Our chromatography customers load samples by hand and lose the night hours.
We need a bench-top XYZ liquid handler with an injection valve, which takes cooled samples, injects them and rinses itself.

1. We will sell 150 a year. Works cost: 8,000 euros each at most.
2. The maker is a precision machine shop. No tool for a single part may cost over 5,000 euros, and two fitters assemble with hand tools.
3. It holds at least 600 capped vials (12 x 32 mm) or ten microplates (127.76 x 85.48 mm), at any setting from 4 to 40 °C, in a room at 20 to 25 °C.
4. The needle serves a field of at least 600 x 140 mm. Customers will add or move stations later with hand tools.
5. It injects 1 to 20 µl and transfers up to 80 µl between vials, in steps of 0.1 µl or finer. No more than 2 µl may lie between the needle's tip and the valve's loop.
6. It pierces septum caps with 15 N and notices a missing vial. At rest the needle's tip is covered, and a power cut must not drop it.
7. The valve holds 1,240 bar. It takes the customer's 10-32 coned fittings on 1.59 mm tube; solvent lines have 1/4-28 flat-bottom fittings.
8. After each injection the needle is rinsed inside and out with fresh solvent: water, ethanol, methanol or acetonitrile. Outside faces are wiped with 70% ethanol.
9. It makes 200 injections in 24 hours. The user changes the part that measures the liquid without tools, and the valve's seal with hand tools.
10. It is at most 1,000 mm long and 750 mm high, and stays on a 750 mm deep bench with everything extended.
11. It weighs at most 45 kg and comes apart into loads of 20 kg or less.
12. It runs from our 24 V, 150 W desk supply.

**Design reasoning**

**What the numbers ask for**

- 200 injections in 24 hours leave 432 s for each. Slow, strong axes are acceptable.
- 1,240 bar is 124 MPa. The valve's seal must be pressed harder than that everywhere the liquid runs.
- Ten plates or 600 vials need cold, closed storage.
- The 5,000 euro tool limit rules out moulds for large plastic parts. Extrusion dies stay possible.

**Where the cold samples and the needle go**

| Choice | Taken | Rejected, and why |
|---|---|---|
| Frame | One beam on two legs, stations clamped below | An 887 x 484 x 10 mm aluminium base plate weighs 11.6 kg against 3.8 kg for the beam, and still needs a bridge for the needle |
| Samples | Two coolers of three drawers, two plates a drawer | Ten plates on a flat deck fit (642 x 172 mm), but the open 0.11 m² loses about 1 W/K more and gathers dew on the caps |
| Measuring | Syringe with the needle on its end | A pump in the base needs about 1 m of tube; at 0.5 mm bore that is 196 µl to prime and rinse |
| Z screw | 1 mm lead | A 12 mm lead is faster, but its 37° lead angle lets the head fall without power |

The beam has a dovetail underneath. Coolers, valve, wash station, pumps and legs are all clamped to it by a hook and a screwed jaw, so one hex key moves a station. With all 38.8 kg at mid-span between legs 810 mm apart, the beam sags FL³/48EI = 381 × 810³ / (48 × 69,000 × 0.93 × 10⁶) = 0.07 mm.

A new station enters from below, with both legs on. Its hook and jaw must each move 2.4 mm aside to pass the dovetail's edges, and the grooves leave them 3 mm. With 2 mm, a station could only slide on from an end, and taking off a leg for that can drop the beam on a hand. The jaws' screws, slackened by 5 mm, still hold by 3 mm or more.

The strokes are 670 mm in X (belt), 160 mm in Y and 188 mm in Z (screws). A drawer opens 202 mm. That brings its rearmost vial row 1 mm ahead of the needle's rearmost position, so every row can be reached.

**Piercing without bending the needle**

The needle is 0.72 mm outside and 0.41 mm inside. A sprung guide lands on the cap first and leaves 42 mm of needle free. With the top fixed and the bottom only located, it buckles at 2.05π²EI/L² = 2.05 × π² × 193,000 × 0.0118 / 42² = 26 N. The Z motor can push harder than that, so the controller limits its current. The limit is set on each instrument to 20 N at the needle.

The guide's nose is 10 mm across, inside the 11 mm cap, and its bar stays 4 mm above the neighbouring caps. At rest the needle's tip sits 6 mm inside the guide. As the nose lands, the guide's rod rises past an optical sensor. If it rises late, the vial is missing.

With a 2 mm lead, the Z screw would hold by friction only if μ exceeded 2/(π × 5) = 0.13. An acetal nut on steel usually gives more, but "usually" is too little above a hand. The screw therefore has a 1 mm lead, which holds from 1/(π × 5) = 0.06 and doubles the time of a full stroke to 18.8 s.

The syringe has a 1.46 mm bore and a 60 mm stroke, which is 100 µl. Its screw has the same 1 mm lead, and one turn moves 1.7 µl.

**Holding 1,240 bar on a plastic face**

A polyimide disc turns 60° against a lapped steel stator. Only a boss 4.8 mm across touches it, which leaves 15.2 mm² of land after the grooves. Disc springs press with 2,400 N, or 158 MPa. With two grooves at 124 MPa, (2,400 − 243) / 15.2 = 142 MPa remains.

Friction takes about 0.3 × 2,400 × 1.6 = 1,150 N mm. The geared motor is rated 3,000 N mm at 1.7 A, so 1.35 A gives about 2,400 at rest.

The needle enters the stator itself and butts on its floor. From there to the loop run 12.4 mm of 0.3 mm bore and one groove: 1.1 µl. The fitted loop holds about 47 µl, so a 20 µl injection fills less than half of it.

**Keeping drawers cold and dry**

Each cooler has aluminium side and back walls, with 10 mm of foam at the sides, top and floor, and 6 mm at the back. A 45 W Peltier module cools it, and a fan inside spreads the cold. Estimated leakage is 0.9 W/K. At 19 K below the room that is 17 W, and the sink (0.26 K/W) then runs 0.26 × (17 + 45) = 16 K warm.

Each drawer has its own motor and opens only as far as the wanted row. Shut, it squeezes a 5 mm gasket by 1.5 mm, and magnets hold it. Condensate falls into a sump sloped 2° to a drain. The coolers hang on screws from their clamps. Laminate pads take the screws' preload through the plastic lid and pass little heat.

**Rinsing**

Two pumps push solvent up through two wells, which overflow into a drained basin. The syringe draws and empties there.

**Materials and processes at 150 a year**

| Pieces | Material | Process | What it asks |
|---|---|---|---|
| Beam, arm, spine, valve box | Aluminium 6063 | Extruded, sawn, milled, drilled | One section along the length |
| Clamps and jaws | Aluminium 6063 | Slices of extrusion, drilled | The hook lies in the profile |
| Front, rear and tower covers | Aluminium 5052 | Laser-cut, folded | Holes clear of bends; the tower's window crosses two, so it is milled after folding |
| Cooler shell, hood | Steel DC01 | Laser-cut, rolled or folded, painted | Even sheet |
| Carriage, trays, racks, drawer floors | Aluminium 6061 | Milled | Round inside corners |
| Cooler base and back; lid and drawer fronts | PVC; ABS | Milled | Pockets a cutter can reach |
| Syringe holder | Acetal | Milled | Slots open to the front |
| Valve body; shaft | Steel 316; 17-4PH | Turned, milled, drilled | Seats on one axis |
| Stator | Steel 316 | Turned, five-axis milled, spark-eroded, lapped, coated | A raised boss to lap |
| Rotor seal | Polyimide | Turned, milled | Flat face |
| Wash block; wells | PEEK | Milled; turned from rod | Standard threads |
| Foam, gaskets | Foam | Laser-cut | Flat shapes |

Cost decides the milled plastic: 300 cooler bases a year do not repay a mould. It also decides that one small motor size drives nine axes: Y, Z, plunger and six drawers.

**Bought in**

Ball guides, motors with encoders, lead nuts, belt, energy chain, Peltier modules, fans, pumps, disc springs, thrust bearing, fittings and screws.

**Order of building**

1. Fit the X guide, motor, belt and main board to the beam.
2. Build the arm with its carriage and set it on the guide; then add the tower, syringe head, covers and shield.
3. Slide on the finished coolers, wash station, pumps and valve from the ends.
4. Clamp on the legs, then close the beam with its end caps.
5. Fit the valve's back and the cooler hoods.

The legs come late because they block the dovetail's ends.

**Check against the brief**

| Need | Verdict |
|---|---|
| 1. Cost | Not costed; milled plastic, shared motors and sliced clamps serve it |
| 2. Tools, hand assembly | No moulds; die prices not costed. Hand assembly to be tried, above all the pressed pins and the valve's springs |
| 3. Capacity | Met: 12 places, 720 vials in racks of 60 |
| 3. 4 to 40 °C | **Missed at the cold end**: about 19 K below the room is 6 °C in a 25 °C room; 4 °C needs 23 °C or less. Thicker foam must bring the leakage well below 17 / 21 = 0.81 W/K, at the price of wider coolers. Whether that reaches 4 °C in a 25 °C room, and heating, to be tested |
| 4. Field, stations | Met: 670 x 160 mm; a hex key moves a station, and adds one from below with both legs on |
| 5. Volumes | Met: 100 µl syringe, 0.0084 µl a step at 200 steps a turn, 1.1 µl to the loop |
| 6. Piercing | The needle bears 26 N against 15 N by calculation; whether the 20 N limit stays between them as the nut's friction changes, to be tested |
| 6. Missing vial, power cut | To be tested; the tip is covered at rest |
| 7. Pressure, fittings | 142 MPa on the seal against 124; leakage to be tested. Fittings met |
| 8. Rinse and wipe | Rinsing, and the paint's resistance to ethanol wipes, to be tested. Acetonitrile attacks the ABS under the paint of lids and drawer fronts and the PVC of the cooler bases, so spills must be wiped at once. That is no cure: these pieces need a resistant plastic or a coating proven against it |
| 9. 200 a day | To be tested. At 10 turns a second a full Z stroke takes 18.8 s and a full plunger stroke 6 s, the price of the 1 mm lead |
| 9. Syringe | To be tested: shield, keeper and plunger come free by hand, but the needle leaves its guide at a slant |
| 9. Valve seal | Met: one set screw frees the valve head, three screws open it |
| 10. Size | Met: 887 long, 654 high, 562 deep over the arm's full travel |
| 11. Mass | Met: 38.8 kg; estimated loads 15.8, 11.5 and 11.5 kg |
| 12. Supply | To be tested: coolers, pumps, X, Y, Z, plunger, valve and one drawer per cooler add up to 144 W, before the boards' own losses. These must be worked out; above 6 W, the controller must keep some motors waiting |

Two more weak spots remain. 158 MPa is high for polyimide: unfilled grades are squeezed by 10% at about 133 MPa. The disc around the boss supports it, but the creep into the grooves must be worked out and a stiffer grade chosen if they close; seal life then needs a long test. The hoods reach 178 mm behind the beam, so the feet run back as far; feet 140 mm shorter would leave the coolers overhanging the rear pads. Stability against a backward push must be tested too.

**What still stays too warm**

The model that follows does not yet have the thicker foam. This holds up its release, because the brief asks for 4 °C. To be worked out are the heat that each face of a cooler lets in, the foam that each face then needs, and the new places of the stations. The beam may grow by 1,000 − 887 = 113 mm for them.

design.py (build123d, millimetres) builds the pieces and their assembly, and ends with product, the parts list, where each made piece names the folder of its shop programs. Its other words: bodies: what moves as one, the first standing still; joins: how the copies of a body hold; joints: a tree, each at 0 in the pose drawn; stops: copies that meet at the end of a range; couples: gears, screws, belts and cables; springs: their two ends; order: each copy with the way it comes from, and how far; show: about six seconds of the product at work; yearly: how many are made in a year; spec: the ratings, loads, sizes and flows of such a product; harnesses: wires and cables with their ends, holds and runs, cut to length. Part 1 of 5:

FILE: design.py
"""XYZ liquid handler with injection valve, wash station and two drawer coolers."""
from math import ceil, cos, pi, radians, sin, tan

from build123d import *

X, Y, Z = Vector(1, 0, 0), Vector(0, 1, 0), Vector(0, 0, 1)
CUT = Mode.SUBTRACT

# Each module's pieces have their origin on the bench, under the module's middle and the rail's front edge.
# ---- Rail and legs
LENGTH, CAP = 887, 4
END = LENGTH / 2 - CAP
BEAM_Z, DECK_Z, REAR_TOP, RAIL_TOP = 262, 326, 337, 353
BEAM_FRONT, BEAM_MID, BEAM_REAR, BEAM_WALL = 25, 77, 121, 5
COVER_LEAN, COVER_T, SHEET = 6, 2, 1.5
DOVETAIL, DOVETAIL_H, DOVETAIL_SLOPE = (54, 76), 5, 0.6
CLAMP_W, CLAMP_Y, MODULE_TOP, CLAMP_SCREW_Z, CLAMP_FOOT_Y, HOOK_H = 17, (45, 85), 241, 251, 68.5, 4
LEG_X, LEG_W, FOOT, FOOT_Y, PAD_H = 405, 18, 20, (-148, 300), 2
RAIL_LAMP, LAMP_L = (-421, 282), 10
# ---- X drive
X_GUIDE_Y, X_REACH, X_BLOCK_U = 51, 335, 50
PULLEY_X, PULLEY_Z, PULLEY_D, BELT_Y, BELT_T = 405, 296.5, 12.2, (10, 16), 1.4
CARRIAGE_Z = (339, 345)
BELT_TOP = PULLEY_Z + PULLEY_D / 2 + BELT_T
BELT_SEAT = BELT_TOP - BELT_T + 0.3  # the clamp squeezes the belt by a fifth
MAIN_BOARD, MAIN_BOARD_AT, BOARD_T = (260, 48), (-200, 107, 303), 1.6
LEAD_HOLE = (-362, 282)
PORTS = {"supply": (-100, 20), "host": (-63, 36), "cooler 2": (-25, 21), "cooler 1": (0, 21), "valve": (30, 28), "pumps": (60, 24), "signals": (91, 28)}
PORT_V, PORT_H = -7, 22
CHAIN_X, CHAIN_Y, CHAIN_W, CHAIN_H, CHAIN_L, CHAIN_END_L, CHANNEL_Z = -10, 84, 12, 10, 460, 10, BEAM_Z + 9
# ---- Arm and tower
TOWER_X, TOWER_W, TOWER_FRONT, TOWER_R, TOWER_Z, TOWER_CAP = -143.5, 72, -66, 8, (246, 651), 3
SPINE_Y, SPINE_WEB, CHIN_Y = (0, 27), 21, -12
ARM_W, ARM_Y, ARM_Z, ARM_WALL, ARM_RIB = 68, (27, 331), (355, 425), 3, 416
SHIELD_Z, SHIELD_EDGE, SHIELD_TAB = (265, 458), -56, (338, 384)
GRIP_Z, GRIP_PITCH, GRIP_END, GRIP_STARTS = 332, 5.8, 26, (14, 12, 10, 8, 7, 6, 7, 8, 9, 10, 12)
# ---- Y, Z and plunger drives
Y_STROKE, Z_STROKE, PLUNGER_STROKE, FOOT_STROKE = 160, 188, 60, 40
FINE_LEAD, FAST_LEAD, LEAD_D = 1, 12, 6
POST_W, POST_Y, Y_BLOCKS = 30, (68, 160), (91, 137)
MOUNT_T, MOUNT_AXIS, Z_BLOCK = 8, 25, 575
Y_SCREW_Z, Z_SCREW_Y = ARM_RIB - MOUNT_AXIS, SPINE_WEB - MOUNT_AXIS
SLIDE_W, SLIDE_Y, SLIDE_Z, NUT_BLOCK_Z = 45, (-31, -25), (298, 604), (552, 598)
PLUNGER_SCREW, PLUNGER_BLOCK, PLUNGER_NUT_Z, PLUNGER_MOUNT_Z = (17.5, -45), 412, 422, (490, 497)
CABLE_U = -20
# ---- Syringe of 100 microlitres with a 22 gauge needle
NEEDLE_Y, NEEDLE_D, NEEDLE_L = -46, 0.72, 51
BARREL_Z, BARREL_D, BARREL_L, BORE, FLANGE_D, FLANGE_T, NEEDLE_SEAT = 304, 6.5, 80, 1.46, 14, 3, 7
HOLDER_BACK, HOLDER_FRONT, KEEPER_T, KEEPER_GAP, THUMB_L = -35, NEEDLE_Y - BARREL_D / 2, 3, 0.5, 10
LOWER_LUG, UPPER_LUG, BUTTON_Z = (298, 310), (372, 388), (391, 398)
OVERTRAVEL, CLIP_Z, CLIP_ROOT, INSERT, FLANGE_PLAY = 2, 340, 3, (4, 6), 0.5
ROD_AT, ROD_D, ROD_Z, GUIDE_FOOT_Z, COLLAR_Z, COLLAR_H = (-16, -41), 5, (255, 392), 247, 307, 7
SHORT_ROD_AT, SHORT_ROD_Z, GUIDE_BORE = (18, ROD_AT[1]), (ROD_Z[0], LOWER_LUG[1] + 2), 0.9
SENSOR_AT, SENSOR_TAB, FOOT_NOSE_D, FOOT_NOSE_H = (-17.5, SLIDE_Y[0], 395), 2.5, 10, 4
SPRING_D, SPRING_WIRE, SPRING_L = 9, 0.6, UPPER_LUG[0] - COLLAR_Z - COLLAR_H
# ---- Coolers
COOLER_X, COOLER_W, COOLER_FRONT, COOLER_R, SHELL_T = (-255.5, -45.5), 204, -21, 11, 1
BASE_Z, LID_RIM, BACK_Y, COOLER_CLAMP_U = (12, 36), 3, (236, 248), 87
DRAWER_Z, DRAWER_W, DRAWER_H, DRAWER_GAP = (76, 136.5, 197), 169, 59, 1
KEYS = [(88.5, z) for z in DRAWER_Z] + [(83, 23)]
HOOD_W, HOOD_Z, HOOD_REAR = 186, (56, 236), 299
# ---- Inside a cooler (heights of a drawer's pieces count from the middle of its front)
WALL_U, WALL_Y, LINER_Z, BEZEL_T, GASKET_T, FRONT_BACK = (83, 91), (-4, 230), (42, 229), 6, 5, -13.5
MOUTH_U, MOUTH_Z, FOAM_TOP = 72, (-26, 25), 219
TRAY_W, TRAY_Y, TRAY_Z, NEST_FLOOR, DRAWER_STROKE = 140, (FRONT_BACK + 0.5, 174), (-15, -7), -13, 202
FLOOR_Z, FLOOR_REAR, LUG_T, CHEEK_W, TRAY_LIFT = -21, 198, 4, 27.5, 45
TRAY_PINS, TEACHING_POINTS = [(-55, 169), (55, 169)], [(-67.4, 0), (67.4, 150)]
CATCH_U, CATCH_D, CATCH_T, HANGER_PAD = 63.5, 8, 3, (10, 26)
FOAM_T, BACK_FOAM_T, SUMP_FALL, GUTTER_W = 10, 6, 2, 10
NEST, NEST_Y = (128.4, 86.2), (32, 120)  # SBS nest
SBS, VIAL_PITCH, VIAL_HOLE, RACK_H, RACK_FLOOR = (127.76, 85.48), 13.4, 12.2, 22, 3  # SBS plate, vial 12x32 hole
DRAWER_GUIDE_Z, DRAWER_BLOCK_Y, DRAWER_SCREW, DRAWER_NUT_Y = -14, 218.5, (76, 10), 214
SIDE_BLOCK_Y = (FLOOR_REAR + WALL_Y[1]) / 2
PELTIER, PELTIER_T, PELTIER_AT, SINK, FAN = 40, 4, (-55, 143), (70, 130, 6), (70, 15, 61.5)
COLD_BLOCK_T, FIN, FIN_PITCH, FIN_H, FINS, FAN_POST = 10, 0.6, 2.4, 24, 23, 25
SINK_Y = BACK_Y[0] + COLD_BLOCK_T + PELTIER_T  # the sink stands off the back, and bears on the module alone
FIN_ROOT = SINK_Y + SINK[2]
PROBE_AT, PROBE_L, CUT_OUT_AT, SINK_CUT_OUT_AT, DRAIN_Z = (-35, 67), 42, (-48, 219), (-24, FIN_ROOT, 182), 27
INNER_FAN, INNER_FAN_AT, INNER_FAN_POST, FAN_LEAD_AT = (60, 15, 50), (-10, 166), 8, (-13, 122)
COOLER_BOARD, COOLER_BOARD_AT = (56, 140), (20, BACK_Y[1], 138)
KEY_BOARD_U, KEY_BOARD_Z, KEY_BOARD_GAP, KEY_TRAVEL = (85, 98), (18, 216), 3, 0.25
# ---- Injection valve; the valve's own pieces stand on its axis, z forward from the face plate
VALVE_X, VALVE_Z, VALVE_W, VALVE_FLOOR, VALVE_Y, FACE_T, VALVE_CLAMP_U = 321, 193, 64, 159, (-21, 116), 4, 17
COLLAR_D, COLLAR_L, BODY_D, SPIGOT_D, SEAL_Z, STATOR_D, STATOR_L, STATOR_FLAT = 50, 22, 40, 36, 30, 39, 17, 15
PORT_R, PORT_TILT, PORT_ANGLES, PORT_BORE, NEEDLE_PORT_Z = 1.5, 25, (150, 330, 30, 210, 270), 0.3, 37
PORT_FLOOR, PORT_CONE, PORT_MOUTH = 4.5, (7.5, 10.8), 16.8  # 10-32 coned port, along its axis
ROTOR_D, SPRINGS_Z, THRUST_Z, HEAD_Z, ROTOR_Z, SWITCH, STOP_ANGLE = 16, 8, 17, 22, 27, 60, 270
SEAL_D, SEAL_RELIEF, PIN_HOLE, PIN_SLIP = 4.8, 0.3, 1.98, 2.03
DRIVE_PINS = [(5.8 * cos(radians(a)), 5.8 * sin(radians(a))) for a in (60, 130, 330)]
STATOR_PINS = [(15 * cos(radians(a)), 15 * sin(radians(a))) for a in (180, 330)]
KEY_PIN_D, KEY_PIN_Z, KEYWAY_R, WEEP_R, WEEP_Z = 3, 8, 16, 9.5, 28
LOOP_D, LOOP_BORE, LOOP_R, LOOP_BEND, LOOP_RISE = 1.6, 0.5, 24, 5, 3.5
# ---- Wash station
WASH_X, PUMP_X, BRACKET_W = 177, 198.5, 16
WASH_W, WASH_Y, WASH_Z, WASH_STEP, WASH_WALL, WASH_BOSS_Z = 24, (-122, -10), (171, 217), 184, 2, 163
WELLS_Y, WASTE_Y, DRAIN_Y, WELL_Z = (-74, -54), -94, -34, (176, 213)
PLUGS = [(u, z) for u in (-4.8, 4.8) for z in (188, 199)]
PUMP_W, PUMP_Y, PUMP_Z, PUMP_U, PUMP_HEAD_Y, PUMP_PORT_Z, PUMP_LAMP = 82, (144, 209), (185, 226), 29, (150, 184), 177.5, (27.5, 217)
WASH_SLOT_Y, PUMP_SLOT_Y, NOTCH_W, NOTCH_TOP, WELL_D, TANG = 53, 76, 18.6, 204, 8, 3
FLAT_PORT = 8  # 1/4-28 flat-bottomed port

# ---- Standard parts
PITCH = {2.5: 0.45, 3: 0.5, 4: 0.7, 5: 0.8, 6: 1, 4.83: 0.794, 6.35: 0.907}
CLEARANCE = {2.5: 2.9, 3: 3.4, 4: 4.5, 5: 5.5, 6: 6.6}
CAP_HEAD = {2.5: 4.5, 3: 5.5, 4: 7, 5: 8.5, 6: 10}
STANDARD = {"Cap": "ISO4762", "Flat": "ISO10642", "Button": "ISO7380", "Set": "ISO4026"}
MGN12 = dict(name="MGN12H", rail=(12, 8), pitch=25, seat=3.5, block=(45.4, 27, 13), holes=(20, 20), deep=3.5)
MGN9 = dict(name="MGN9C", rail=(9, 6.5), pitch=20, seat=3, block=(28.9, 20, 10), holes=(10, 15), deep=3)
MGN9_LONG = MGN9 | dict(name="MGN9H", block=(39.9, 20, 10), holes=(16, 15))
NEMA11 = dict(side=28, length=32, holes=23, thread=2.5, deep=3.8)
NEMA17 = dict(side=42, length=40, holes=31, thread=3, deep=4.5)
NEMA17_LONG, ENCODER_D, ENCODER_T, GEARBOX = NEMA17 | dict(length=60), 20, 6, 28
PILOT, NUT_D, NUT_L, NUT_FLANGE, NUT_HOLES, BUFFER_D, TIE_AXIS, SADDLE_SCREW = 22, 10, 12, 3, 7.5, 10, 5, 7


# ---- Features
def pm(half, middle=0):
    return middle - half, middle + half


def polar(r, angle, z):
    return Vector(r * cos(radians(angle)), r * sin(radians(angle)), z)


def seat(at, z_dir, x_dir=None):
    return Location(Plane(at, x_dir=x_dir, z_dir=z_dir))


def prism(axis, span, outline, mode=Mode.ADD):
    """Extrudes an outline of (u, v) or (u, v, corner radius) over a span of X (u, v = y, z), Y (x, z) or Z (x, y)."""
    plane = Plane.YZ.offset(min(span)) if axis == X else Plane.XZ.offset(-max(span)) if axis == Y else Plane.XY.offset(min(span))
    with BuildSketch(plane) as sketch:
        Polygon(*[corner[:2] for corner in outline], align=None)
        for u, v, radius in (corner for corner in outline if len(corner) == 3 and corner[2]):
            fillet(sketch.vertices().sort_by_distance((u, v, 0))[0], radius)
    extrude(sketch.sketch, abs(span[1] - span[0]), dir=plane.z_dir, mode=mode)


def rect(u, v, radius=0):
    return [(u[0], v[0], radius), (u[1], v[0], radius), (u[1], v[1], radius), (u[0], v[1], radius)]


def block(x, y, z, mode=Mode.ADD):
    prism(Z, z, rect(x, y), mode)


def mirrored(half):
    """A whole outline from its right half."""
    return half + [(-u, *rest) for u, *rest in reversed(half)]


def strip(line, thickness, radius):
    """The section of bent sheet: line is its outer face, and turns left at each bend."""
    points = [Vector(p) for p in line]
    normals = [Z.cross(b - a).normalized() for a, b in zip(points, points[1:])]
    inner = [p + (a + b) * thickness / (1 + a.dot(b)) for p, a, b in zip(points, normals[:1] + normals, normals + normals[-1:])]
    bends = [0, *[1] * (len(line) - 2), 0]
    return [(p.X, p.Y, bend * (radius + thickness)) for p, bend in zip(points, bends)] + [(p.X, p.Y, bend * radius) for p, bend in zip(inner, bends)][::-1]


def turned(profile, places=(Location(),), mode=Mode.ADD):
    """Revolves a profile of (radius, z) about the z axis of each place."""
    with BuildSketch(Plane.XZ) as sketch:
        Polygon(*profile, align=None)
    with Locations(*places):
        add(Solid.revolve(sketch.sketch.face(), 360, Axis.Z), mode=mode)


def rod(d, z, at=(0, 0), mode=Mode.ADD):
    with Locations((*at, z[0])):
        Cylinder(d / 2, z[1] - z[0], align=(Align.CENTER, Align.CENTER, Align.MIN), mode=mode)


def hexagon(across_flats, z, mode=Mode.ADD):
    prism(Z, z, [tuple(polar(across_flats / 2 / cos(radians(30)), a, 0))[:2] for a in range(0, 360, 60)], mode)


HOLES = []  # the hole table of the pieces built so far


def drill(points, way, d, depth, flat=False, tap=0, tap_depth=0, sink=0, ream=False):
    """Holes from points along a way; tap is the thread's diameter, sink a countersink's."""
    wide = tap or d
    mouth = [(sink / 2, 0), (wide / 2, (sink - wide) / 2)] if sink else [(wide / 2, 0)]
    thread = [(tap / 2, tap_depth), (d / 2, tap_depth)] if tap else []
    profile = [(0, 0), *mouth, *thread, (d / 2, depth), (0, depth + (0 if flat else 0.3 * d))]
    turned(profile, [seat(at, way) for at in points], CUT)
    HOLES.extend(dict(at=Vector(at), way=way, d=d, depth=depth, flat=flat, tap=tap, tap_depth=tap_depth, sink=sink, ream=ream) for at in points)


def tapped(points, way, size, depth, flat=False):
    drill(points, way, round(size - PITCH[size] + 0.001, 2 if size < 3 else 1), depth + (1.5 if flat else 2.5 * PITCH[size]), flat, size, depth)


BOLTS = []


class Bolts:
    """A screwed joint: the heads bear at points, the shanks pass grip mm and then enter their thread; it is repeated in each frame."""

    def __init__(self, kind, size, length, way, points, grip, frames=(Location(),)):
        self.kind, self.size, self.length, self.way, self.grip, self.frames = kind, size, length, way, grip, frames
        self.points, self.name = [Vector(p) for p in points], f"{kind} screw M{size}x{length}"
        self.first = 1 + sum(len(b.points) * len(b.frames) for b in BOLTS if b.name == self.name)
        BOLTS.append(self)

    def clear(self, sunk=0, start=0):
        """Clearance holes, from start mm under the heads (above them, if negative); sunk is a counterbore's depth."""
        if sunk:
            drill([p - self.way * sunk for p in self.points], self.way, CAP_HEAD[self.size] + 0.5, sunk, flat=True)
        sink = 2.24 * self.size + 0.1 - 2 * start if self.kind == "Flat" and start <= 0 else 0
        drill([p + self.way * start for p in self.points], self.way, CLEARANCE[self.size], self.grip - start, sink=sink)

    def tap(self, depth=None):
        depth = depth or ceil(2 * (self.length - self.grip + 1.5 * PITCH[self.size])) / 2
        tapped([p + self.way * self.grip for p in self.points], self.way, self.size, depth)

    def names(self, *frames):
        count = len(self.points)
        return [f"{self.name}-{self.first + k * count + i}" for k in frames or range(len(self.frames)) for i in range(count)]

    def step(self, *frames):
        out = Plane(self.frames[frames[0] if frames else 0] * seat((0, 0, 0), -self.way)).z_dir
        return {"put": self.names(*frames), "from": out, "travel": self.length + 1}


def grid(u, v):
    return [(a, b) for a in u for b in v]


def row(start, end, count):
    return [start + (end - start) * i / (count - 1) for i in range(count)]


# ---- Where the modules stand
TOWER, WASH, PUMPS, DRIVE = ([Pos(x, 0, 0)] for x in (TOWER_X, WASH_X, PUMP_X, VALVE_X))
LEGS, COOLERS = [Pos(x, 0, 0) for x in pm(LEG_X)], [Pos(x, 0, 0) for x in COOLER_X]
DRAWERS = [cooler * Pos(0, 0, z) for cooler in COOLERS for z in DRAWER_Z]
CLAMPS = LEGS + [cooler * Pos(u, 0, 0) for cooler in COOLERS for u in pm(COOLER_CLAMP_U)] + [DRIVE[0] * Pos(u, 0, 0) for u in pm(VALVE_CLAMP_U)]
FACE_Y = VALVE_Y[0] - FACE_T
VALVE = [seat((VALVE_X, FACE_Y, VALVE_Z), -Y, X)]
PORT_SEATS = [seat(polar(PORT_R, a, SEAL_Z), polar(tan(radians(PORT_TILT)), a, 1), polar(1, a + 90, 0)) for a in PORT_ANGLES]
NEEDLE_SEAT_AT = seat((0, STATOR_FLAT - PORT_MOUTH, NEEDLE_PORT_Z), Y, X)
X_STOP = X_REACH + X_BLOCK_U + MGN12["block"][0] / 2
X_RAIL, Y_RAIL, Z_RAIL, PLUNGER_RAIL = pm(407), (69, 319), (365, 602), (394, 487)
DRAWER_RAIL, SIDE_RAIL = (WALL_Y[0] + 0.5, BACK_Y[0] + 2.5), (WALL_Y[0] + 0.5, WALL_Y[1] - 0.5)
X_BUFFERS = [(x, X_GUIDE_Y, DECK_Z) for x in pm(X_STOP + BUFFER_D / 2)]
Y_BUFFER = (0, Y_BLOCKS[1] + MGN12["block"][0] / 2 + Y_STROKE + BUFFER_D / 2, ARM_RIB)
Z_BUFFER = (0, SPINE_WEB, Z_BLOCK - MGN12["block"][0] / 2 - Z_STROKE - BUFFER_D / 2)
POST_TOP, Z_BLOCK_FACE = ARM_RIB - MGN12["block"][2], SPINE_WEB - MGN12["block"][2]
PLUNGER_FACE, DRAWER_FACE = SLIDE_Y[0] - MGN9["block"][2], WALL_U[0] - MGN9["block"][2]
MOUNTS = [TOWER[0] * seat((0, POST_Y[0] - MOUNT_T, Y_SCREW_Z), Y, X), TOWER[0] * seat((0, Z_SCREW_Y, SLIDE_Z[1] + MOUNT_T), -Z, X)]
PLUNGER_MOTOR = TOWER[0] * seat((*PLUNGER_SCREW, PLUNGER_MOUNT_Z[1]), -Z, -X)
DRAWER_MOTORS = [drawer * seat((DRAWER_SCREW[0], BACK_Y[1], DRAWER_SCREW[1]), -Y, -X) for drawer in DRAWERS]
X_MOTOR = seat((-PULLEY_X, BEAM_FRONT + BEAM_WALL, PULLEY_Z), -Y, X)
BEZEL_Y = WALL_Y[0] - BEZEL_T
KEY_BOARD_FACE = BEZEL_Y - KEY_BOARD_GAP - BOARD_T
MAGNETS = grid(pm(24.5), (SHIELD_Z[0] + 4, SHIELD_Z[1] - 4))
BOARD_HOLES = {"main": grid(row(*pm(MAIN_BOARD[0] / 2 - 5), 5), (-19, 13)),
               "cooler": grid(pm(COOLER_BOARD[0] / 2 - 4), pm(COOLER_BOARD[1] / 2 - 4)), "key": grid([92.5], (60, 150, 184))}
STANDOFFS = [(MAIN_BOARD_AT[0] - u, BEAM_MID, MAIN_BOARD_AT[2] + v) for u, v in BOARD_HOLES["main"]]
HOOD_POSTS = [(-16, BACK_Y[1], 70), (-16, BACK_Y[1], 222)]
FAN_POSTS = [Vector(PELTIER_AT[0] + s, FIN_ROOT, PELTIER_AT[1] - s) for s in pm(FAN[2] / 2)]
INNER_FAN_POSTS = [Vector(INNER_FAN_AT[0] + s, WALL_Y[1], INNER_FAN_AT[1] - s) for s in pm(INNER_FAN[2] / 2)]
CHAIN_ENDS = [seat((CHAIN_X, CHAIN_Y, CHANNEL_Z), Z, X), seat((18, CHAIN_Y, CARRIAGE_Z[0]), -Z, X)]
CHAIN_MOUTHS = [(place * Pos(CHAIN_END_L, 0, CHAIN_H / 2)).position for place in (CHAIN_ENDS[0], TOWER[0] * CHAIN_ENDS[1])]
CHAIN_R = (CHAIN_MOUTHS[1].Z - CHAIN_MOUTHS[0].Z) / 2
CHAIN_APEX = (CHAIN_MOUTHS[0] + CHAIN_MOUTHS[1]) / 2 + X * ((CHAIN_L - pi * CHAIN_R) / 2 + CHAIN_R)
WEB_HOLE_U, WEB_HOLE_Z, SLIDE_HOLE, INNER_U = 18.5, 404, (-14, 518), ARM_W / 2 - ARM_WALL
SADDLES = {  # screwed at both ends of each moving cable loop: the copy, the place, its normal and the way of the bundle
    "post": ("Post-1", Vector(-POST_W / 2, 114, 372), -X, Y), "arm": ("Arm-1", Vector(-INNER_U, 180, WEB_HOLE_Z), X, Y),
    "left 2": ("Spine-1", Vector(-32, 9, 500), X, Z), "slide": ("Nut block-1", Vector(-15, -18, Z_BLOCK - SADDLE_SCREW), -X, Z)}


def rail_holes(guide, span):
    """The rail's holes, at the catalogue's pitch about its middle."""
    gaps = int((span[1] - span[0] - 12) // guide["pitch"])
    return row(*pm(gaps * guide["pitch"] / 2, sum(span) / 2), gaps + 1)


def square(pitch, u=0, v=0):
    return grid(pm(pitch / 2, u), pm(pitch / 2, v))


# ---- Screwed joints; screws in motors and in what moves are set with thread-locker
FOOT_BOLTS = Bolts("Cap", 6, 25, Z, [(0, y, PAD_H + 7) for y in (55, 75)], FOOT - 7, LEGS)
JAW_BOLTS = Bolts("Cap", 4, 16, Y, [(0, CLAMP_Y[0] + 3, CLAMP_SCREW_Z)], DOVETAIL[0] + 1 - CLAMP_Y[0] - 3, CLAMPS)  # long enough to open the jaw by 5
BRACKET_JAW_BOLTS = Bolts("Cap", 4, 35, Y, [(0, CLAMP_Y[0] + 4, CLAMP_SCREW_Z)], DOVETAIL[1] - CLAMP_Y[0] - 4, WASH + PUMPS)
LEG_BOLTS, HANGER_BOLTS, DRIVE_BOLTS = (Bolts("Cap", 5, length, -Z, [(0, CLAMP_FOOT_Y, 256)], 256 - z, frames) for length, z, frames in (
    (25, MODULE_TOP, CLAMPS[:2]), (35, LINER_Z[1], CLAMPS[2:6]), (25, MODULE_TOP, CLAMPS[6:])))
END_SCREWS = [(45, 322), (65, 270)]
LEFT_CAP_BOLTS, RIGHT_CAP_BOLTS = (Bolts("Flat", 4, 12, X * -side, [(side * LENGTH / 2, y, z) for y, z in END_SCREWS], CAP) for side in (-1, 1))
FRONT_COVER_BOLTS = Bolts("Button", 3, 6, Z, [(x, 18, BEAM_Z) for x in (-425, -145, 120, 425)], COVER_T)
REAR_COVER_BOLTS = Bolts("Button", 3, 6, -Y, [(x, BEAM_REAR, 272) for x in row(-420, 420, 4)], SHEET)
X_RAIL_BOLTS = Bolts("Cap", 3, 10, -Z, [(x, X_GUIDE_Y, DECK_Z + MGN12["seat"]) for x in rail_holes(MGN12, X_RAIL)[::2]], MGN12["seat"])
X_MOTOR_BOLTS = Bolts("Cap", 3, 8, Y, [(x, BEAM_FRONT, z) for x, z in square(NEMA17["holes"], -PULLEY_X, PULLEY_Z)], BEAM_WALL)
MAIN_BOARD_BOLTS = Bolts("Button", 3, 6, -Y, [(x, MAIN_BOARD_AT[1] + BOARD_T, z) for x, _, z in STANDOFFS], BOARD_T)
PULLEY_BOLTS = Bolts("Set", 3, 4, -Z, [(-PULLEY_X, 20.5, PULLEY_Z + 6)], 0)
CARRIAGE_BOLTS = Bolts("Flat", 3, 8, -Z, [(u, y, CARRIAGE_Z[1] - 1) for mid in pm(X_BLOCK_U) for u, y in square(20, mid, X_GUIDE_Y)], 5, TOWER)
BELT_BOLTS = Bolts("Cap", 3, 50, -Z, [(u, 19, CARRIAGE_Z[1]) for u in pm(8)], CARRIAGE_Z[1] - BELT_SEAT, TOWER)
POST_BOLTS = Bolts("Flat", 5, 16, Z, [(0, y, CARRIAGE_Z[0]) for y in (75, 106)], 6, TOWER)
Y_RAIL_BOLTS = Bolts("Cap", 3, 8, Z, [(0, y, ARM_RIB - MGN12["seat"]) for y in rail_holes(MGN12, Y_RAIL)[::3]], MGN12["seat"], TOWER)
Y_BLOCK_BOLTS = Bolts("Cap", 3, 25, Z, [(u, y, POST_TOP - 22) for mid in Y_BLOCKS for u, y in square(20, 0, mid)], 22, TOWER)
Y_NUT_BOLTS = Bolts("Cap", 2.5, 8, -Y, [(0, POST_Y[1] + NUT_FLANGE, z) for z in pm(NUT_HOLES, Y_SCREW_Z)], NUT_FLANGE, TOWER)
MOUNT_MOTOR_BOLTS = Bolts("Cap", 2.5, 8, -Z, [(u, v, 5) for u, v in square(NEMA11["holes"])], 5, MOUNTS)
MOUNT_U = pm(6)
Y_MOUNT_BOLTS = Bolts("Flat", 3, 16, -Z, [(u, POST_Y[0] - MOUNT_T / 2, ARM_Z[1]) for u in MOUNT_U], ARM_Z[1] - ARM_RIB, TOWER)
Z_MOUNT_BOLTS = Bolts("Flat", 3, 12, -Y, [(u, SPINE_Y[1], SLIDE_Z[1] + MOUNT_T / 2) for u in MOUNT_U], SPINE_Y[1] - SPINE_WEB, TOWER)
ARM_CORNERS = grid(pm(27.5), (ARM_Z[0] + 5, ARM_Z[1] - 5))
ARM_CAP_BOLTS = Bolts("Button", 4, 10, -Y, [(u, ARM_Y[1] + 3, z) for u, z in ARM_CORNERS], 3, TOWER)
SPINE_BOLTS = Bolts("Cap", 4, 20, Y, [(u, SPINE_Y[1] - 11, z) for u, z in ARM_CORNERS], 11, TOWER)
Z_RAIL_BOLTS = Bolts("Cap", 3, 8, Y, [(0, SPINE_WEB - MGN12["seat"], z) for z in rail_holes(MGN12, Z_RAIL)[::3]], MGN12["seat"], TOWER)
SLIDE_BOLTS = Bolts("Cap", 3, 40, Y, [(u, Z_BLOCK_FACE - 37, z) for u, z in square(20, 0, Z_BLOCK)], 37, TOWER)
Z_NUT_BOLTS = Bolts("Cap", 2.5, 8, -Z, [(0, y, NUT_BLOCK_Z[1] + NUT_FLANGE) for y in pm(NUT_HOLES, Z_SCREW_Y)], NUT_FLANGE, TOWER)
PLUNGER_RAIL_BOLTS = Bolts("Cap", 3, 8, Y, [(0, SLIDE_Y[0] - MGN9["seat"], z) for z in rail_holes(MGN9, PLUNGER_RAIL)[2::2]], MGN9["seat"], TOWER)
PLUNGER_BLOCK_BOLTS = Bolts("Cap", 3, 12, Y, [(s * 7.5, PLUNGER_FACE - 9.5, PLUNGER_BLOCK - s * 5) for s in (-1, 1)], 9.5, TOWER)
PLUNGER_NUT_BOLTS = Bolts("Cap", 2.5, 8, -Z, [(PLUNGER_SCREW[0], y, PLUNGER_NUT_Z + NUT_FLANGE) for y in pm(NUT_HOLES, PLUNGER_SCREW[1])], NUT_FLANGE, TOWER)
PLUNGER_MOTOR_BOLTS = Bolts("Cap", 2.5, 10, Z, [(u, y, PLUNGER_MOUNT_Z[0]) for u, y in square(NEMA11["holes"], *PLUNGER_SCREW)], 7, TOWER)
PLUNGER_MOUNT_BOLTS = Bolts("Flat", 3, 12, -Y, [(u, SLIDE_Y[1], sum(PLUNGER_MOUNT_Z) / 2) for u in (-15, -3)], 6, TOWER)
HOLDER_BOLTS = Bolts("Flat", 3, 12, -Y, [(-8, SLIDE_Y[1], BARREL_Z), (-8, SLIDE_Y[1], 376)], 6, TOWER)
FOOT_BAR_Z = GUIDE_FOOT_Z + FOOT_NOSE_H
GUIDE_FOOT_BOLTS, SHORT_ROD_BOLTS = (Bolts("Flat", 3, 10, Z, [(*at, FOOT_BAR_Z)], ROD_Z[0] - FOOT_BAR_Z, TOWER) for at in (ROD_AT, SHORT_ROD_AT))
SENSOR_BOLTS = Bolts("Cap", 2.5, 8, Y, [Vector(SENSOR_AT) + (0, -SENSOR_TAB, 9)], SENSOR_TAB, TOWER)
CLIP_BOLTS = Bolts("Cap", 2.5, 12, Y, [(0, HOLDER_BACK - CLIP_ROOT, CLIP_Z)], SLIDE_Y[0] - HOLDER_BACK + CLIP_ROOT, TOWER)
SADDLE_BOLTS = {name: Bolts("Flat", 3, 6, -normal, [at + normal * 3 + along * SADDLE_SCREW], 3, TOWER) for name, (_, at, normal, along) in SADDLES.items()}
FIXED_END_BOLTS, MOVING_END_BOLTS = (Bolts("Flat", 3, 6, -Plane(place).z_dir, [(place * Pos(x, 0, 2)).position for x in (-17, -8)], 2, frames)
                                     for place, frames in zip(CHAIN_ENDS, ([Location()], TOWER)))
GUIDE_COLLAR_BOLTS = Bolts("Set", 3, 4, Y, [(ROD_AT[0], ROD_AT[1] - ROD_D / 2 - 4, COLLAR_Z + COLLAR_H / 2)], 0, TOWER)
KEEPER_SCREWS = [(9, HOLDER_FRONT, BARREL_Z), (9, HOLDER_FRONT, 376)]
TOWER_COVER_BOLTS = Bolts("Button", 3, 5, X, [(-TOWER_W / 2, -6, z) for z in row(370, 630, 3)], SHEET, TOWER)
TOWER_CAP_BOLTS = Bolts("Flat", 3, 10, -Z, [(u, 21, TOWER_Z[1] + TOWER_CAP) for u in pm(29)], TOWER_CAP, TOWER)
BASE_BOLTS = Bolts("Cap", 4, 30, Z, [(u, y, LINER_Z[0] - 22) for u, y in grid(pm(COOLER_CLAMP_U), (25, 200))], 22, COOLERS)
LID_BOLTS = Bolts("Flat", 4, 20, -Z, [(u, 200, MODULE_TOP) for u in pm(COOLER_CLAMP_U)], MODULE_TOP - LINER_Z[1], COOLERS)
BEZEL_BOLTS = Bolts("Flat", 3, 12, Y, [(u, BEZEL_Y + 0.5, z) for u, z in grid(pm(COOLER_CLAMP_U), (100, 214))], BEZEL_T - 0.5, COOLERS)
BACK_BOLTS = Bolts("Cap", 4, 20, -Y, [(u, BACK_Y[1] - 5, z) for u, z in grid(pm(COOLER_CLAMP_U), (49, 168))], BACK_Y[1] - 5 - WALL_Y[1], COOLERS)
SHELL_BOLTS = [Bolts("Button", 3, 8, X * -side, [(side * COOLER_W / 2, 215, 233.5)], SHELL_T, COOLERS) for side in (-1, 1)]
SINK_BOLTS = Bolts("Cap", 3, 25, -Y, [(PELTIER_AT[0] + s * 31, FIN_ROOT, PELTIER_AT[1] + s * 20) for s in (-1, 1)], FIN_ROOT - BACK_Y[0], COOLERS)
FAN_BOLTS = Bolts("Button", 3, 20, -Y, [p + Y * (FAN_POST + FAN[1]) for p in FAN_POSTS], FAN[1], COOLERS)
INNER_FAN_BOLTS = Bolts("Button", 3, 20, Y, [p - Y * (INNER_FAN_POST + INNER_FAN[1]) for p in INNER_FAN_POSTS], INNER_FAN[1], COOLERS)
SINK_CUT_OUT_BOLTS = Bolts("Button", 3, 6, -Y, [Vector(SINK_CUT_OUT_AT) + Y], 1, COOLERS)
COOLER_BOARD_BOLTS = Bolts("Button", 3, 8, -Y, [(COOLER_BOARD_AT[0] - u, BACK_Y[1] + BOARD_T, COOLER_BOARD_AT[2] + v) for u, v in BOARD_HOLES["cooler"]], BOARD_T, COOLERS)
KEY_BOARD_BOLTS = Bolts("Button", 3, 10, Y, [(u, KEY_BOARD_FACE, z) for u, z in BOARD_HOLES["key"]], BEZEL_Y - KEY_BOARD_FACE, COOLERS)
HOOD_BOLTS = Bolts("Button", 4, 6, -Y, [(u, HOOD_REAR, z) for u, _, z in HOOD_POSTS], SHELL_T, COOLERS)
DRAWER_RAIL_HOLES = rail_holes(MGN9, SIDE_RAIL)
DRAWER_RAIL_BOLTS, SIDE_RAIL_BOLTS = (  # two of the screws stand at the open drawer's block
    Bolts("Cap", 3, 8, X * side, [(side * (WALL_U[0] - MGN9["seat"]), DRAWER_RAIL_HOLES[i], DRAWER_GUIDE_Z) for i in (0, 2, 10)], MGN9["seat"], DRAWERS) for side in (1, -1))
DRAWER_BLOCK_BOLTS, SIDE_BLOCK_BOLTS = (
    Bolts("Cap", 3, 30, X * side, [(side * (DRAWER_FACE - CHEEK_W), y, z) for y, z in grid(pm(along / 2, middle), pm(across / 2, DRAWER_GUIDE_Z))], CHEEK_W, DRAWERS)
    for side, middle, (along, across) in ((1, DRAWER_BLOCK_Y, MGN9_LONG["holes"]), (-1, SIDE_BLOCK_Y, MGN9["holes"])))
DRAWER_NUT_BOLTS = Bolts("Cap", 2.5, 8, -Y, [(DRAWER_SCREW[0], DRAWER_NUT_Y + NUT_FLANGE, z) for z in pm(NUT_HOLES, DRAWER_SCREW[1])], NUT_FLANGE, DRAWERS)
DRAWER_MOTOR_BOLTS = Bolts("Cap", 2.5, 8, Y, [(DRAWER_SCREW[0] + s * 11.5, BACK_Y[1] - 5, DRAWER_SCREW[1] - s * 11.5) for s in (-1, 1)], 5, DRAWERS)
BRACKET_BOLTS, CHEEK_BOLTS = (Bolts("Cap", 5, 35, -Y, [(u, FLOOR_REAR + 25, DRAWER_GUIDE_Z)], 25, DRAWERS) for u in (53, -53))
FRONT_BOLTS = Bolts("Flat", 3, 8, Z, [(u, -3, FLOOR_Z - LUG_T) for u in pm(45)], LUG_T, DRAWERS)
VALVE_CORNERS = grid(pm(VALVE_W / 2 - 5), (VALVE_FLOOR + 5.5, MODULE_TOP - 5.5))
FACE_BOLTS = Bolts("Flat", 3, 10, Y, [(u, FACE_Y, z) for u, z in VALVE_CORNERS], FACE_T, DRIVE)
VALVE_BACK_BOLTS = Bolts("Button", 3, 8, -Y, [(u, VALVE_Y[1] + COVER_T, z) for u, z in VALVE_CORNERS], COVER_T, DRIVE)
LIP_BOLTS = Bolts("Flat", 3, 8, Z, [(u, -8, VALVE_FLOOR - 5) for u in pm(14)], 5, DRIVE)
GEAR_BOLTS = Bolts("Flat", 3, 8, -Z, [polar(14, a, 0) for a in range(45, 360, 90)], FACE_T, VALVE)
COLLAR_BOLTS = Bolts("Cap", 3, 10, Z, [polar(21.5, a, -FACE_T) for a in (30, 150, 270)], FACE_T, VALVE)
BODY_BOLTS = Bolts("Set", 4, 6, -X, [(SPIGOT_D / 2 + 6, 0, 8)], -1, VALVE)
STATOR_BOLTS = Bolts("Cap", 3, 25, Z, [polar(13, a, SEAL_Z - 20) for a in (0, 120, 240)], 20, VALVE)
WASH_BOLTS = Bolts("Cap", 4, 30, -Y, [(0, WASH_Y[1] + 21, z) for z in (179, 191)], 21, WASH)
WASH_COVER_BOLTS = Bolts("Flat", 3, 10, -Z, [(0, y, WASH_Z[1]) for y in (-112, -22)], WASH_WALL + 0.5, WASH)
PUMP_BOX_BOLTS = Bolts("Cap", 4, 30, Y, [(0, PUMP_Y[0] - 23, z) for z in (196, 209)], 23, PUMPS)
PUMP_FLOOR_BOLTS = Bolts("Button", 3, 8, Z, [(12, PUMP_Y[0] + 5, PUMP_Z[0] - COVER_T), (-12, PUMP_Y[1] - 5, PUMP_Z[0] - COVER_T)], COVER_T, PUMPS)
PUMP_BOLTS = Bolts("Cap", 2.5, 6, -Z, [(u, y, PUMP_Z[0]) for u, y in grid(pm(PUMP_U - 6.5), pm(10.5, sum(PUMP_HEAD_Y) / 2))], COVER_T, PUMPS)


# ---- Rail and legs
def flank(y, side, height):
    """A point on the dovetail's flank."""
    return y + side * DOVETAIL_SLOPE * height, BEAM_Z + height


def make_beam():
    front, rear = DOVETAIL
    groove, floor, lip = BEAM_Z + DOVETAIL_H, CHANNEL_Z, BEAM_REAR - SHEET
    with BuildPart() as part:
        prism(X, pm(END), [(12, BEAM_Z + COVER_T), (BEAM_FRONT, BEAM_Z + COVER_T), (BEAM_FRONT, BEAM_Z), (42, BEAM_Z), (42, groove),
                           flank(front, 1, DOVETAIL_H), (front, BEAM_Z, 0.5), (rear, BEAM_Z, 0.5), flank(rear, -1, DOVETAIL_H), (88, groove), (88, BEAM_Z),
                           (BEAM_REAR, BEAM_Z), (BEAM_REAR, 266), (lip, 266), (lip, 276), (lip - BEAM_WALL, 276), (lip - BEAM_WALL, groove, 1),
                           (91, groove, 1), (91, floor, 1), (BEAM_MID, floor, 1), (BEAM_MID, DECK_Z, 1), (BEAM_FRONT, DECK_Z, 1), (BEAM_FRONT, 269, 1), (12, 269)])
        prism(X, pm(END), [(BEAM_FRONT + BEAM_WALL, floor, 1), (59, floor), (62, 274.5), (68, 274.5), (BEAM_MID - BEAM_WALL, floor),
                           (BEAM_MID - BEAM_WALL, DECK_Z - 8, 1), (BEAM_FRONT + BEAM_WALL, DECK_Z - 8)], CUT)
        wall = (BEAM_FRONT, BEAM_FRONT + BEAM_WALL)
        prism(Y, (BEAM_FRONT, BEAM_MID), rect((-END - 15, -PULLEY_X + 13), pm(11.5, PULLEY_Z), 11), CUT)  # for the motor's pilot and its encoder
        for x, _, z in X_MOTOR_BOLTS.points:  # slots to tension the belt
            prism(Y, wall, rect(pm(3.5, x), pm(1.7, z), 1.6), CUT)
        for bolts, depth in ((X_RAIL_BOLTS, 9), (LEFT_CAP_BOLTS, 10), (RIGHT_CAP_BOLTS, 10), (FRONT_COVER_BOLTS, 6), (REAR_COVER_BOLTS, 6), (FIXED_END_BOLTS, 5.5)):
            bolts.tap(depth)
        tapped(X_BUFFERS, -Z, 4, 9.5)
        tapped([(PULLEY_X, BEAM_FRONT, PULLEY_Z)], Y, 4, 7)
        tapped(STANDOFFS, -Y, 3, 6.5)
        drill([(LEAD_HOLE[0], BEAM_FRONT, LEAD_HOLE[1])], Y, 12, BEAM_MID - BEAM_FRONT)
    return part.part


FRONT_LINE = [(BEAM_FRONT, RAIL_TOP), (COVER_LEAN, RAIL_TOP), (0, BEAM_Z), (BEAM_FRONT - 0.5, BEAM_Z)]
LEAN = Vector(0, RAIL_TOP - BEAM_Z, -COVER_LEAN).normalized()
RAIL_LAMP_AT = Vector(RAIL_LAMP[0], COVER_LEAN * (RAIL_LAMP[1] - BEAM_Z) / (RAIL_TOP - BEAM_Z), RAIL_LAMP[1])
REAR_LINE = [(BEAM_REAR, 266.5), (BEAM_REAR, REAR_TOP), (97, REAR_TOP)]


def make_front_cover():
    with BuildPart() as part:
        prism(X, pm(END - 0.2), strip(FRONT_LINE, COVER_T, COVER_T))
        FRONT_COVER_BOLTS.clear()
        drill([RAIL_LAMP_AT], LEAN, 4, COVER_T)
    return part.part


def make_rear_cover():
    with BuildPart() as part:
        prism(X, pm(END - 0.2), strip(REAR_LINE, SHEET, SHEET))
        for u, width in PORTS.values():
            prism(Y, pm(3, BEAM_REAR), rect(pm(width / 2, MAIN_BOARD_AT[0] - u), pm(PORT_H / 2, MAIN_BOARD_AT[2] + PORT_V), 2), CUT)
        REAR_COVER_BOLTS.clear()
    return part.part


def make_end_cap(side, bolts):
    with BuildPart() as part:
        prism(X, (side * END, side * LENGTH / 2), [(0, BEAM_Z, 4), (BEAM_REAR, BEAM_Z, 2), (BEAM_REAR, REAR_TOP, 3), (BEAM_FRONT, REAR_TOP, 3.5),
                                                   (BEAM_FRONT, RAIL_TOP, 2), (COVER_LEAN, RAIL_TOP, 4)])
        fillet(part.faces().sort_by(Axis((0, 0, 0), X * side))[-1].edges(), 1.5)
        bolts.clear()
    return part.part


def make_left_cap():
    return make_end_cap(-1, LEFT_CAP_BOLTS)


def make_right_cap():
    return make_end_cap(1, RIGHT_CAP_BOLTS)


def make_foot():
    with BuildPart() as part:
        block(pm(FOOT / 2), FOOT_Y, (PAD_H, PAD_H + FOOT))
        FOOT_BOLTS.clear(sunk=7)
    return part.part


def make_leg():
    with BuildPart() as part:
        block(pm(LEG_W / 2), CLAMP_Y, (PAD_H + FOOT, MODULE_TOP))
        FOOT_BOLTS.tap()
        LEG_BOLTS.tap()
    return part.part


def make_clamp():
    with BuildPart() as part:
        prism(X, pm(CLAMP_W / 2), [(DOVETAIL[0] + 1, MODULE_TOP), (CLAMP_Y[1], MODULE_TOP), (CLAMP_Y[1], BEAM_Z + HOOK_H, 0.5),
                                   flank(DOVETAIL[1], -1, HOOK_H), (DOVETAIL[1], BEAM_Z), (DOVETAIL[0] + 1, BEAM_Z)])
        JAW_BOLTS.tap()
        LEG_BOLTS.clear(sunk=6)
    return part.part


def jaw(y, outer, side):
    """A jaw's hook meets the dovetail before its heel meets the clamp, so that the screw squeezes the dovetail."""
    heel = y + side * 0.7
    return [(outer, MODULE_TOP, 0.5), (heel, MODULE_TOP), (heel, MODULE_TOP + 3), (y, MODULE_TOP + 4), (y, BEAM_Z),
            flank(y, side, HOOK_H), (outer, BEAM_Z + HOOK_H, 0.5)]


def make_clamp_jaw():
    with BuildPart() as part:
        prism(X, pm(CLAMP_W / 2), jaw(DOVETAIL[0], CLAMP_Y[0], 1))
        JAW_BOLTS.clear(sunk=3)
    return part.part


def make_bracket_jaw():  # the clamp jaw's profile, turned round
    with BuildPart() as part:
        prism(X, pm(BRACKET_W / 2), jaw(DOVETAIL[1], CLAMP_Y[1], -1))
        BRACKET_JAW_BOLTS.tap(10.5)
    return part.part


# ---- Carriage and arm
def make_carriage():
    notch = pm(4, CABLE_U)
    with BuildPart() as part:
        prism(Z, CARRIAGE_Z, [(-15, 11, 2), (15, 11, 2), (15, 32, 4), (68, 32, 4), (68, 72, 4), (34, 114, 4), (notch[1], 114, 1), (notch[1], 84, 3.5),
                              (notch[0], 84, 3.5), (notch[0], 114, 1), (-34, 114, 4), (-68, 72, 4), (-68, 32, 4), (-15, 32, 4)])
        CARRIAGE_BOLTS.clear(start=-1)
        POST_BOLTS.clear()
        MOVING_END_BOLTS.tap(7.5)
        drill(BELT_BOLTS.points, -Z, CLEARANCE[3], 6)
    return part.part


def make_belt_clamp():
    with BuildPart() as part:
        block(pm(15), (BELT_Y[0] - 1, 24), (BELT_TOP, CARRIAGE_Z[0]))
        BELT_BOLTS.clear(start=6)
    return part.part


def make_belt_keeper():
    front, low = BELT_Y[0] - 1, BELT_SEAT - 8
    with BuildPart() as part:  # it rests on its heel, and the screws draw it on to the belt
        prism(X, pm(15), [(front, low), (24, low), (24, BELT_TOP), (22, BELT_TOP), (22, BELT_SEAT), (front, BELT_SEAT)])
        BELT_BOLTS.tap(9.5)
    return part.part


def nut_seat(at, way, length):
    drill([at], way, NUT_D + 0.2, NUT_L + 0.5, flat=True)
    drill([Vector(at) + way * (NUT_L + 0.5)], way, 8, length - NUT_L - 0.5)


def make_post():
    with BuildPart() as part:
        block(pm(POST_W / 2), POST_Y, (CARRIAGE_Z[1], POST_TOP))
        Y_BLOCK_BOLTS.clear(sunk=POST_TOP - Y_BLOCK_BOLTS.grip - CARRIAGE_Z[1])
        POST_BOLTS.tap()
        nut_seat((0, POST_Y[1], Y_SCREW_Z), -Y, POST_Y[1] - POST_Y[0])
        Y_NUT_BOLTS.tap()
        SADDLE_BOLTS["post"].tap()
    return part.part


def make_arm():
    side, (low, top) = ARM_W / 2, ARM_Z
    inner, boss = side - ARM_WALL, 24
    with BuildPart() as part:
        prism(Y, ARM_Y, mirrored([(side, top, 2), (side, low, 1), (boss, low, 1), (boss, low + 9, 1), (inner, low + 11, 1), (inner, top - 11, 1),
                                  (boss, top - 9, 1), (boss, top - 5, 1), (14, top - 5, 1), (14, ARM_RIB, 1)]))
        for bolts in (Y_RAIL_BOLTS, ARM_CAP_BOLTS, SPINE_BOLTS):
            bolts.tap()
        Y_MOUNT_BOLTS.clear()
        tapped([Y_BUFFER], Z, 4, 5.1)
        SADDLE_BOLTS["arm"].tap(4.5)
    return part.part


def make_arm_cap():
    with BuildPart() as part:
        prism(Y, (ARM_Y[1], ARM_Y[1] + ARM_CAP_BOLTS.grip), rect(pm(ARM_W / 2), ARM_Z, 2))
        ARM_CAP_BOLTS.clear()
    return part.part


def make_motor_mount():
    with BuildPart() as part:
        prism(Z, (0, MOUNT_T), [(-16, -MOUNT_AXIS), (16, -MOUNT_AXIS), (16, 23, 3), (-16, 23, 3)])
        rod(PILOT + 0.2, (0, MOUNT_T), mode=CUT)
        MOUNT_MOTOR_BOLTS.clear(sunk=3)
        tapped([(u, -MOUNT_AXIS, MOUNT_T / 2) for u in MOUNT_U], Y, 3, 8)
    return part.part


# ---- Tower
TOWER_LINE = [(-TOWER_W / 2, SPINE_Y[0]), (-TOWER_W / 2, TOWER_FRONT), (TOWER_W / 2, TOWER_FRONT), (TOWER_W / 2, SPINE_Y[0])]
SHIELD_LINE = [(-TOWER_W / 2, SHIELD_EDGE), *TOWER_LINE[1:3], (TOWER_W / 2, SHIELD_EDGE + 3)]


def make_spine():
    side = TOWER_W / 2
    with BuildPart() as part:
        prism(Z, (ARM_Z[0], TOWER_Z[1]), mirrored([(side, SPINE_Y[1], 3), (side, SPINE_Y[0]), (side - SHEET, SPINE_Y[0]), (side - SHEET, -12, 0.5), (32, -12, 0.5),
                                                   (32, 16), (23.5, 16, 0.5), (23.5, SPINE_WEB, 0.5)]))
        prism(Z, (ARM_Z[0], TOWER_Z[1]), rect((-33, -31.2), (-11, -1), 0.5))  # a rib for the cover's screws
        Z_RAIL_BOLTS.tap(7)
        TOWER_CAP_BOLTS.tap()
        tapped([p + X * SHEET for p in TOWER_COVER_BOLTS.points], X, 3, 4.5)
        SPINE_BOLTS.clear()
        Z_MOUNT_BOLTS.clear()
        tapped([Z_BUFFER], Y, 4, 7.5)
        SADDLE_BOLTS["left 2"].tap(5.5)
        drill([(0, SPINE_Y[1], Y_SCREW_Z)], -Y, ENCODER_D + 2, 6)
        drill([(u, SPINE_Y[1], WEB_HOLE_Z) for u in pm(WEB_HOLE_U)], -Y, 9, 6)
    return part.part


def make_tower_cover():
    across = pm(TOWER_W)
    with BuildPart() as part:
        prism(Z, TOWER_Z, strip(TOWER_LINE, SHEET, TOWER_R - SHEET))
        prism(X, across, [(SPINE_Y[0], ARM_Z[0]), (CHIN_Y, TOWER_Z[0]), (SPINE_Y[0], TOWER_Z[0])], CUT)
        block(across, (TOWER_FRONT, SHIELD_EDGE + 0.3), (SHIELD_Z[0] - 0.3, SHIELD_Z[1] + 0.3), CUT)
        block((0, TOWER_W), (TOWER_FRONT, SHIELD_EDGE + 5), (SHIELD_TAB[0] - 0.5, SHIELD_TAB[1] + 0.5), CUT)
        TOWER_COVER_BOLTS.clear()
    return part.part


def make_cover_hook():  # it holds the cover's right flank behind the spine's lip
    inside = TOWER_W / 2 - SHEET
    with BuildPart() as part:
        prism(Z, pm(10), [(inside, -27), (inside, -12.5), (31.8, -12.5), (31.8, -5), (30, -5), (30, -27)])
    return part.part


def make_tower_cap():
    side, inner = TOWER_W / 2, TOWER_W / 2 - SHEET - 0.1
    with BuildPart() as part:
        prism(Z, (TOWER_Z[1], TOWER_Z[1] + TOWER_CAP), mirrored([(side, TOWER_FRONT, TOWER_R), (side, SPINE_Y[1], 3)]))
        fillet(part.faces().sort_by(Axis.Z)[-1].edges(), 1)
        prism(Z, (TOWER_Z[1] - 2.5, TOWER_Z[1]), rect(pm(inner), (TOWER_FRONT + SHEET + 0.1, -20), TOWER_R - SHEET))
        TOWER_CAP_BOLTS.clear()
    return part.part


def make_shield():
    with BuildPart() as part:
        prism(Z, SHIELD_Z, strip(SHIELD_LINE, SHEET, TOWER_R - SHEET))
        for z in ((SHIELD_Z[0], SHIELD_TAB[0]), (SHIELD_TAB[1], SHIELD_Z[1])):
            block((0, TOWER_W), (SHIELD_EDGE, 0), z, CUT)
        for i, start in enumerate(GRIP_STARTS):
            block((start, GRIP_END), pm(0.3, TOWER_FRONT), pm(0.3, GRIP_Z + i * GRIP_PITCH), CUT)
        drill([(u, TOWER_FRONT, z) for u, z in MAGNETS], Y, 3.1, SHEET)
    return part.part


def make_shield_seat():
    with BuildPart() as part:
        prism(Y, (TOWER_FRONT + SHEET, TOWER_FRONT + 2 * SHEET), rect(pm(27.5), pm(11), 2))
    return part.part

# ---- Syringe head
def make_nut_block():
    with BuildPart() as part:
        block(pm(15), (SLIDE_Y[1], Z_BLOCK_FACE), NUT_BLOCK_Z)
        SLIDE_BOLTS.clear(start=SLIDE_BOLTS.grip - Z_BLOCK_FACE + SLIDE_Y[1])
        nut_seat((0, Z_SCREW_Y, NUT_BLOCK_Z[1]), -Z, NUT_BLOCK_Z[1] - NUT_BLOCK_Z[0])
        Z_NUT_BOLTS.tap()
        SADDLE_BOLTS["slide"].tap()
    return part.part


def make_slide():
    with BuildPart() as part:
        block(pm(SLIDE_W / 2), SLIDE_Y, SLIDE_Z)
        SLIDE_BOLTS.clear(sunk=SLIDE_BOLTS.points[0].Y - SLIDE_Y[0])
        PLUNGER_MOUNT_BOLTS.clear()
        HOLDER_BOLTS.clear()
        for bolts in (PLUNGER_RAIL_BOLTS, SENSOR_BOLTS, CLIP_BOLTS):
            bolts.tap(7)
        drill([(SLIDE_HOLE[0], SLIDE_Y[0], SLIDE_HOLE[1])], Y, 12, 6)
    return part.part


def make_plunger_mount():
    with BuildPart() as part:
        prism(Z, PLUNGER_MOUNT_Z, [(-20, SLIDE_Y[0]), (-20, -46, 3), (0, -60, 3), (32.5, -60, 3), (32.5, SLIDE_Y[0])])
        rod(PILOT + 0.2, PLUNGER_MOUNT_Z, PLUNGER_SCREW, CUT)
        PLUNGER_MOTOR_BOLTS.clear()
        PLUNGER_MOUNT_BOLTS.tap()
    return part.part


def make_plunger_holder():
    low, top = UPPER_LUG[1] + OVERTRAVEL, PLUNGER_MOUNT_Z[0] - PLUNGER_STROKE
    with BuildPart() as part:
        prism(Y, (-56, PLUNGER_FACE), [(-12.5, low), (25, low), (25, PLUNGER_NUT_Z), (3, PLUNGER_NUT_Z, 3.5), (3, top), (-12.5, top)])
        block((11, 25), (PLUNGER_FACE, -34), (low, PLUNGER_NUT_Z))
        PLUNGER_BLOCK_BOLTS.clear(sunk=6)
        nut_seat((*PLUNGER_SCREW, PLUNGER_NUT_Z), -Z, PLUNGER_NUT_Z - low)
        PLUNGER_NUT_BOLTS.tap()
        drill([(0, NEEDLE_Y, low)], Z, 6.1, BUTTON_Z[1] - low, flat=True)
        tapped([(0, -56, sum(BUTTON_Z) / 2)], Y, 3, 8.5)
    return part.part
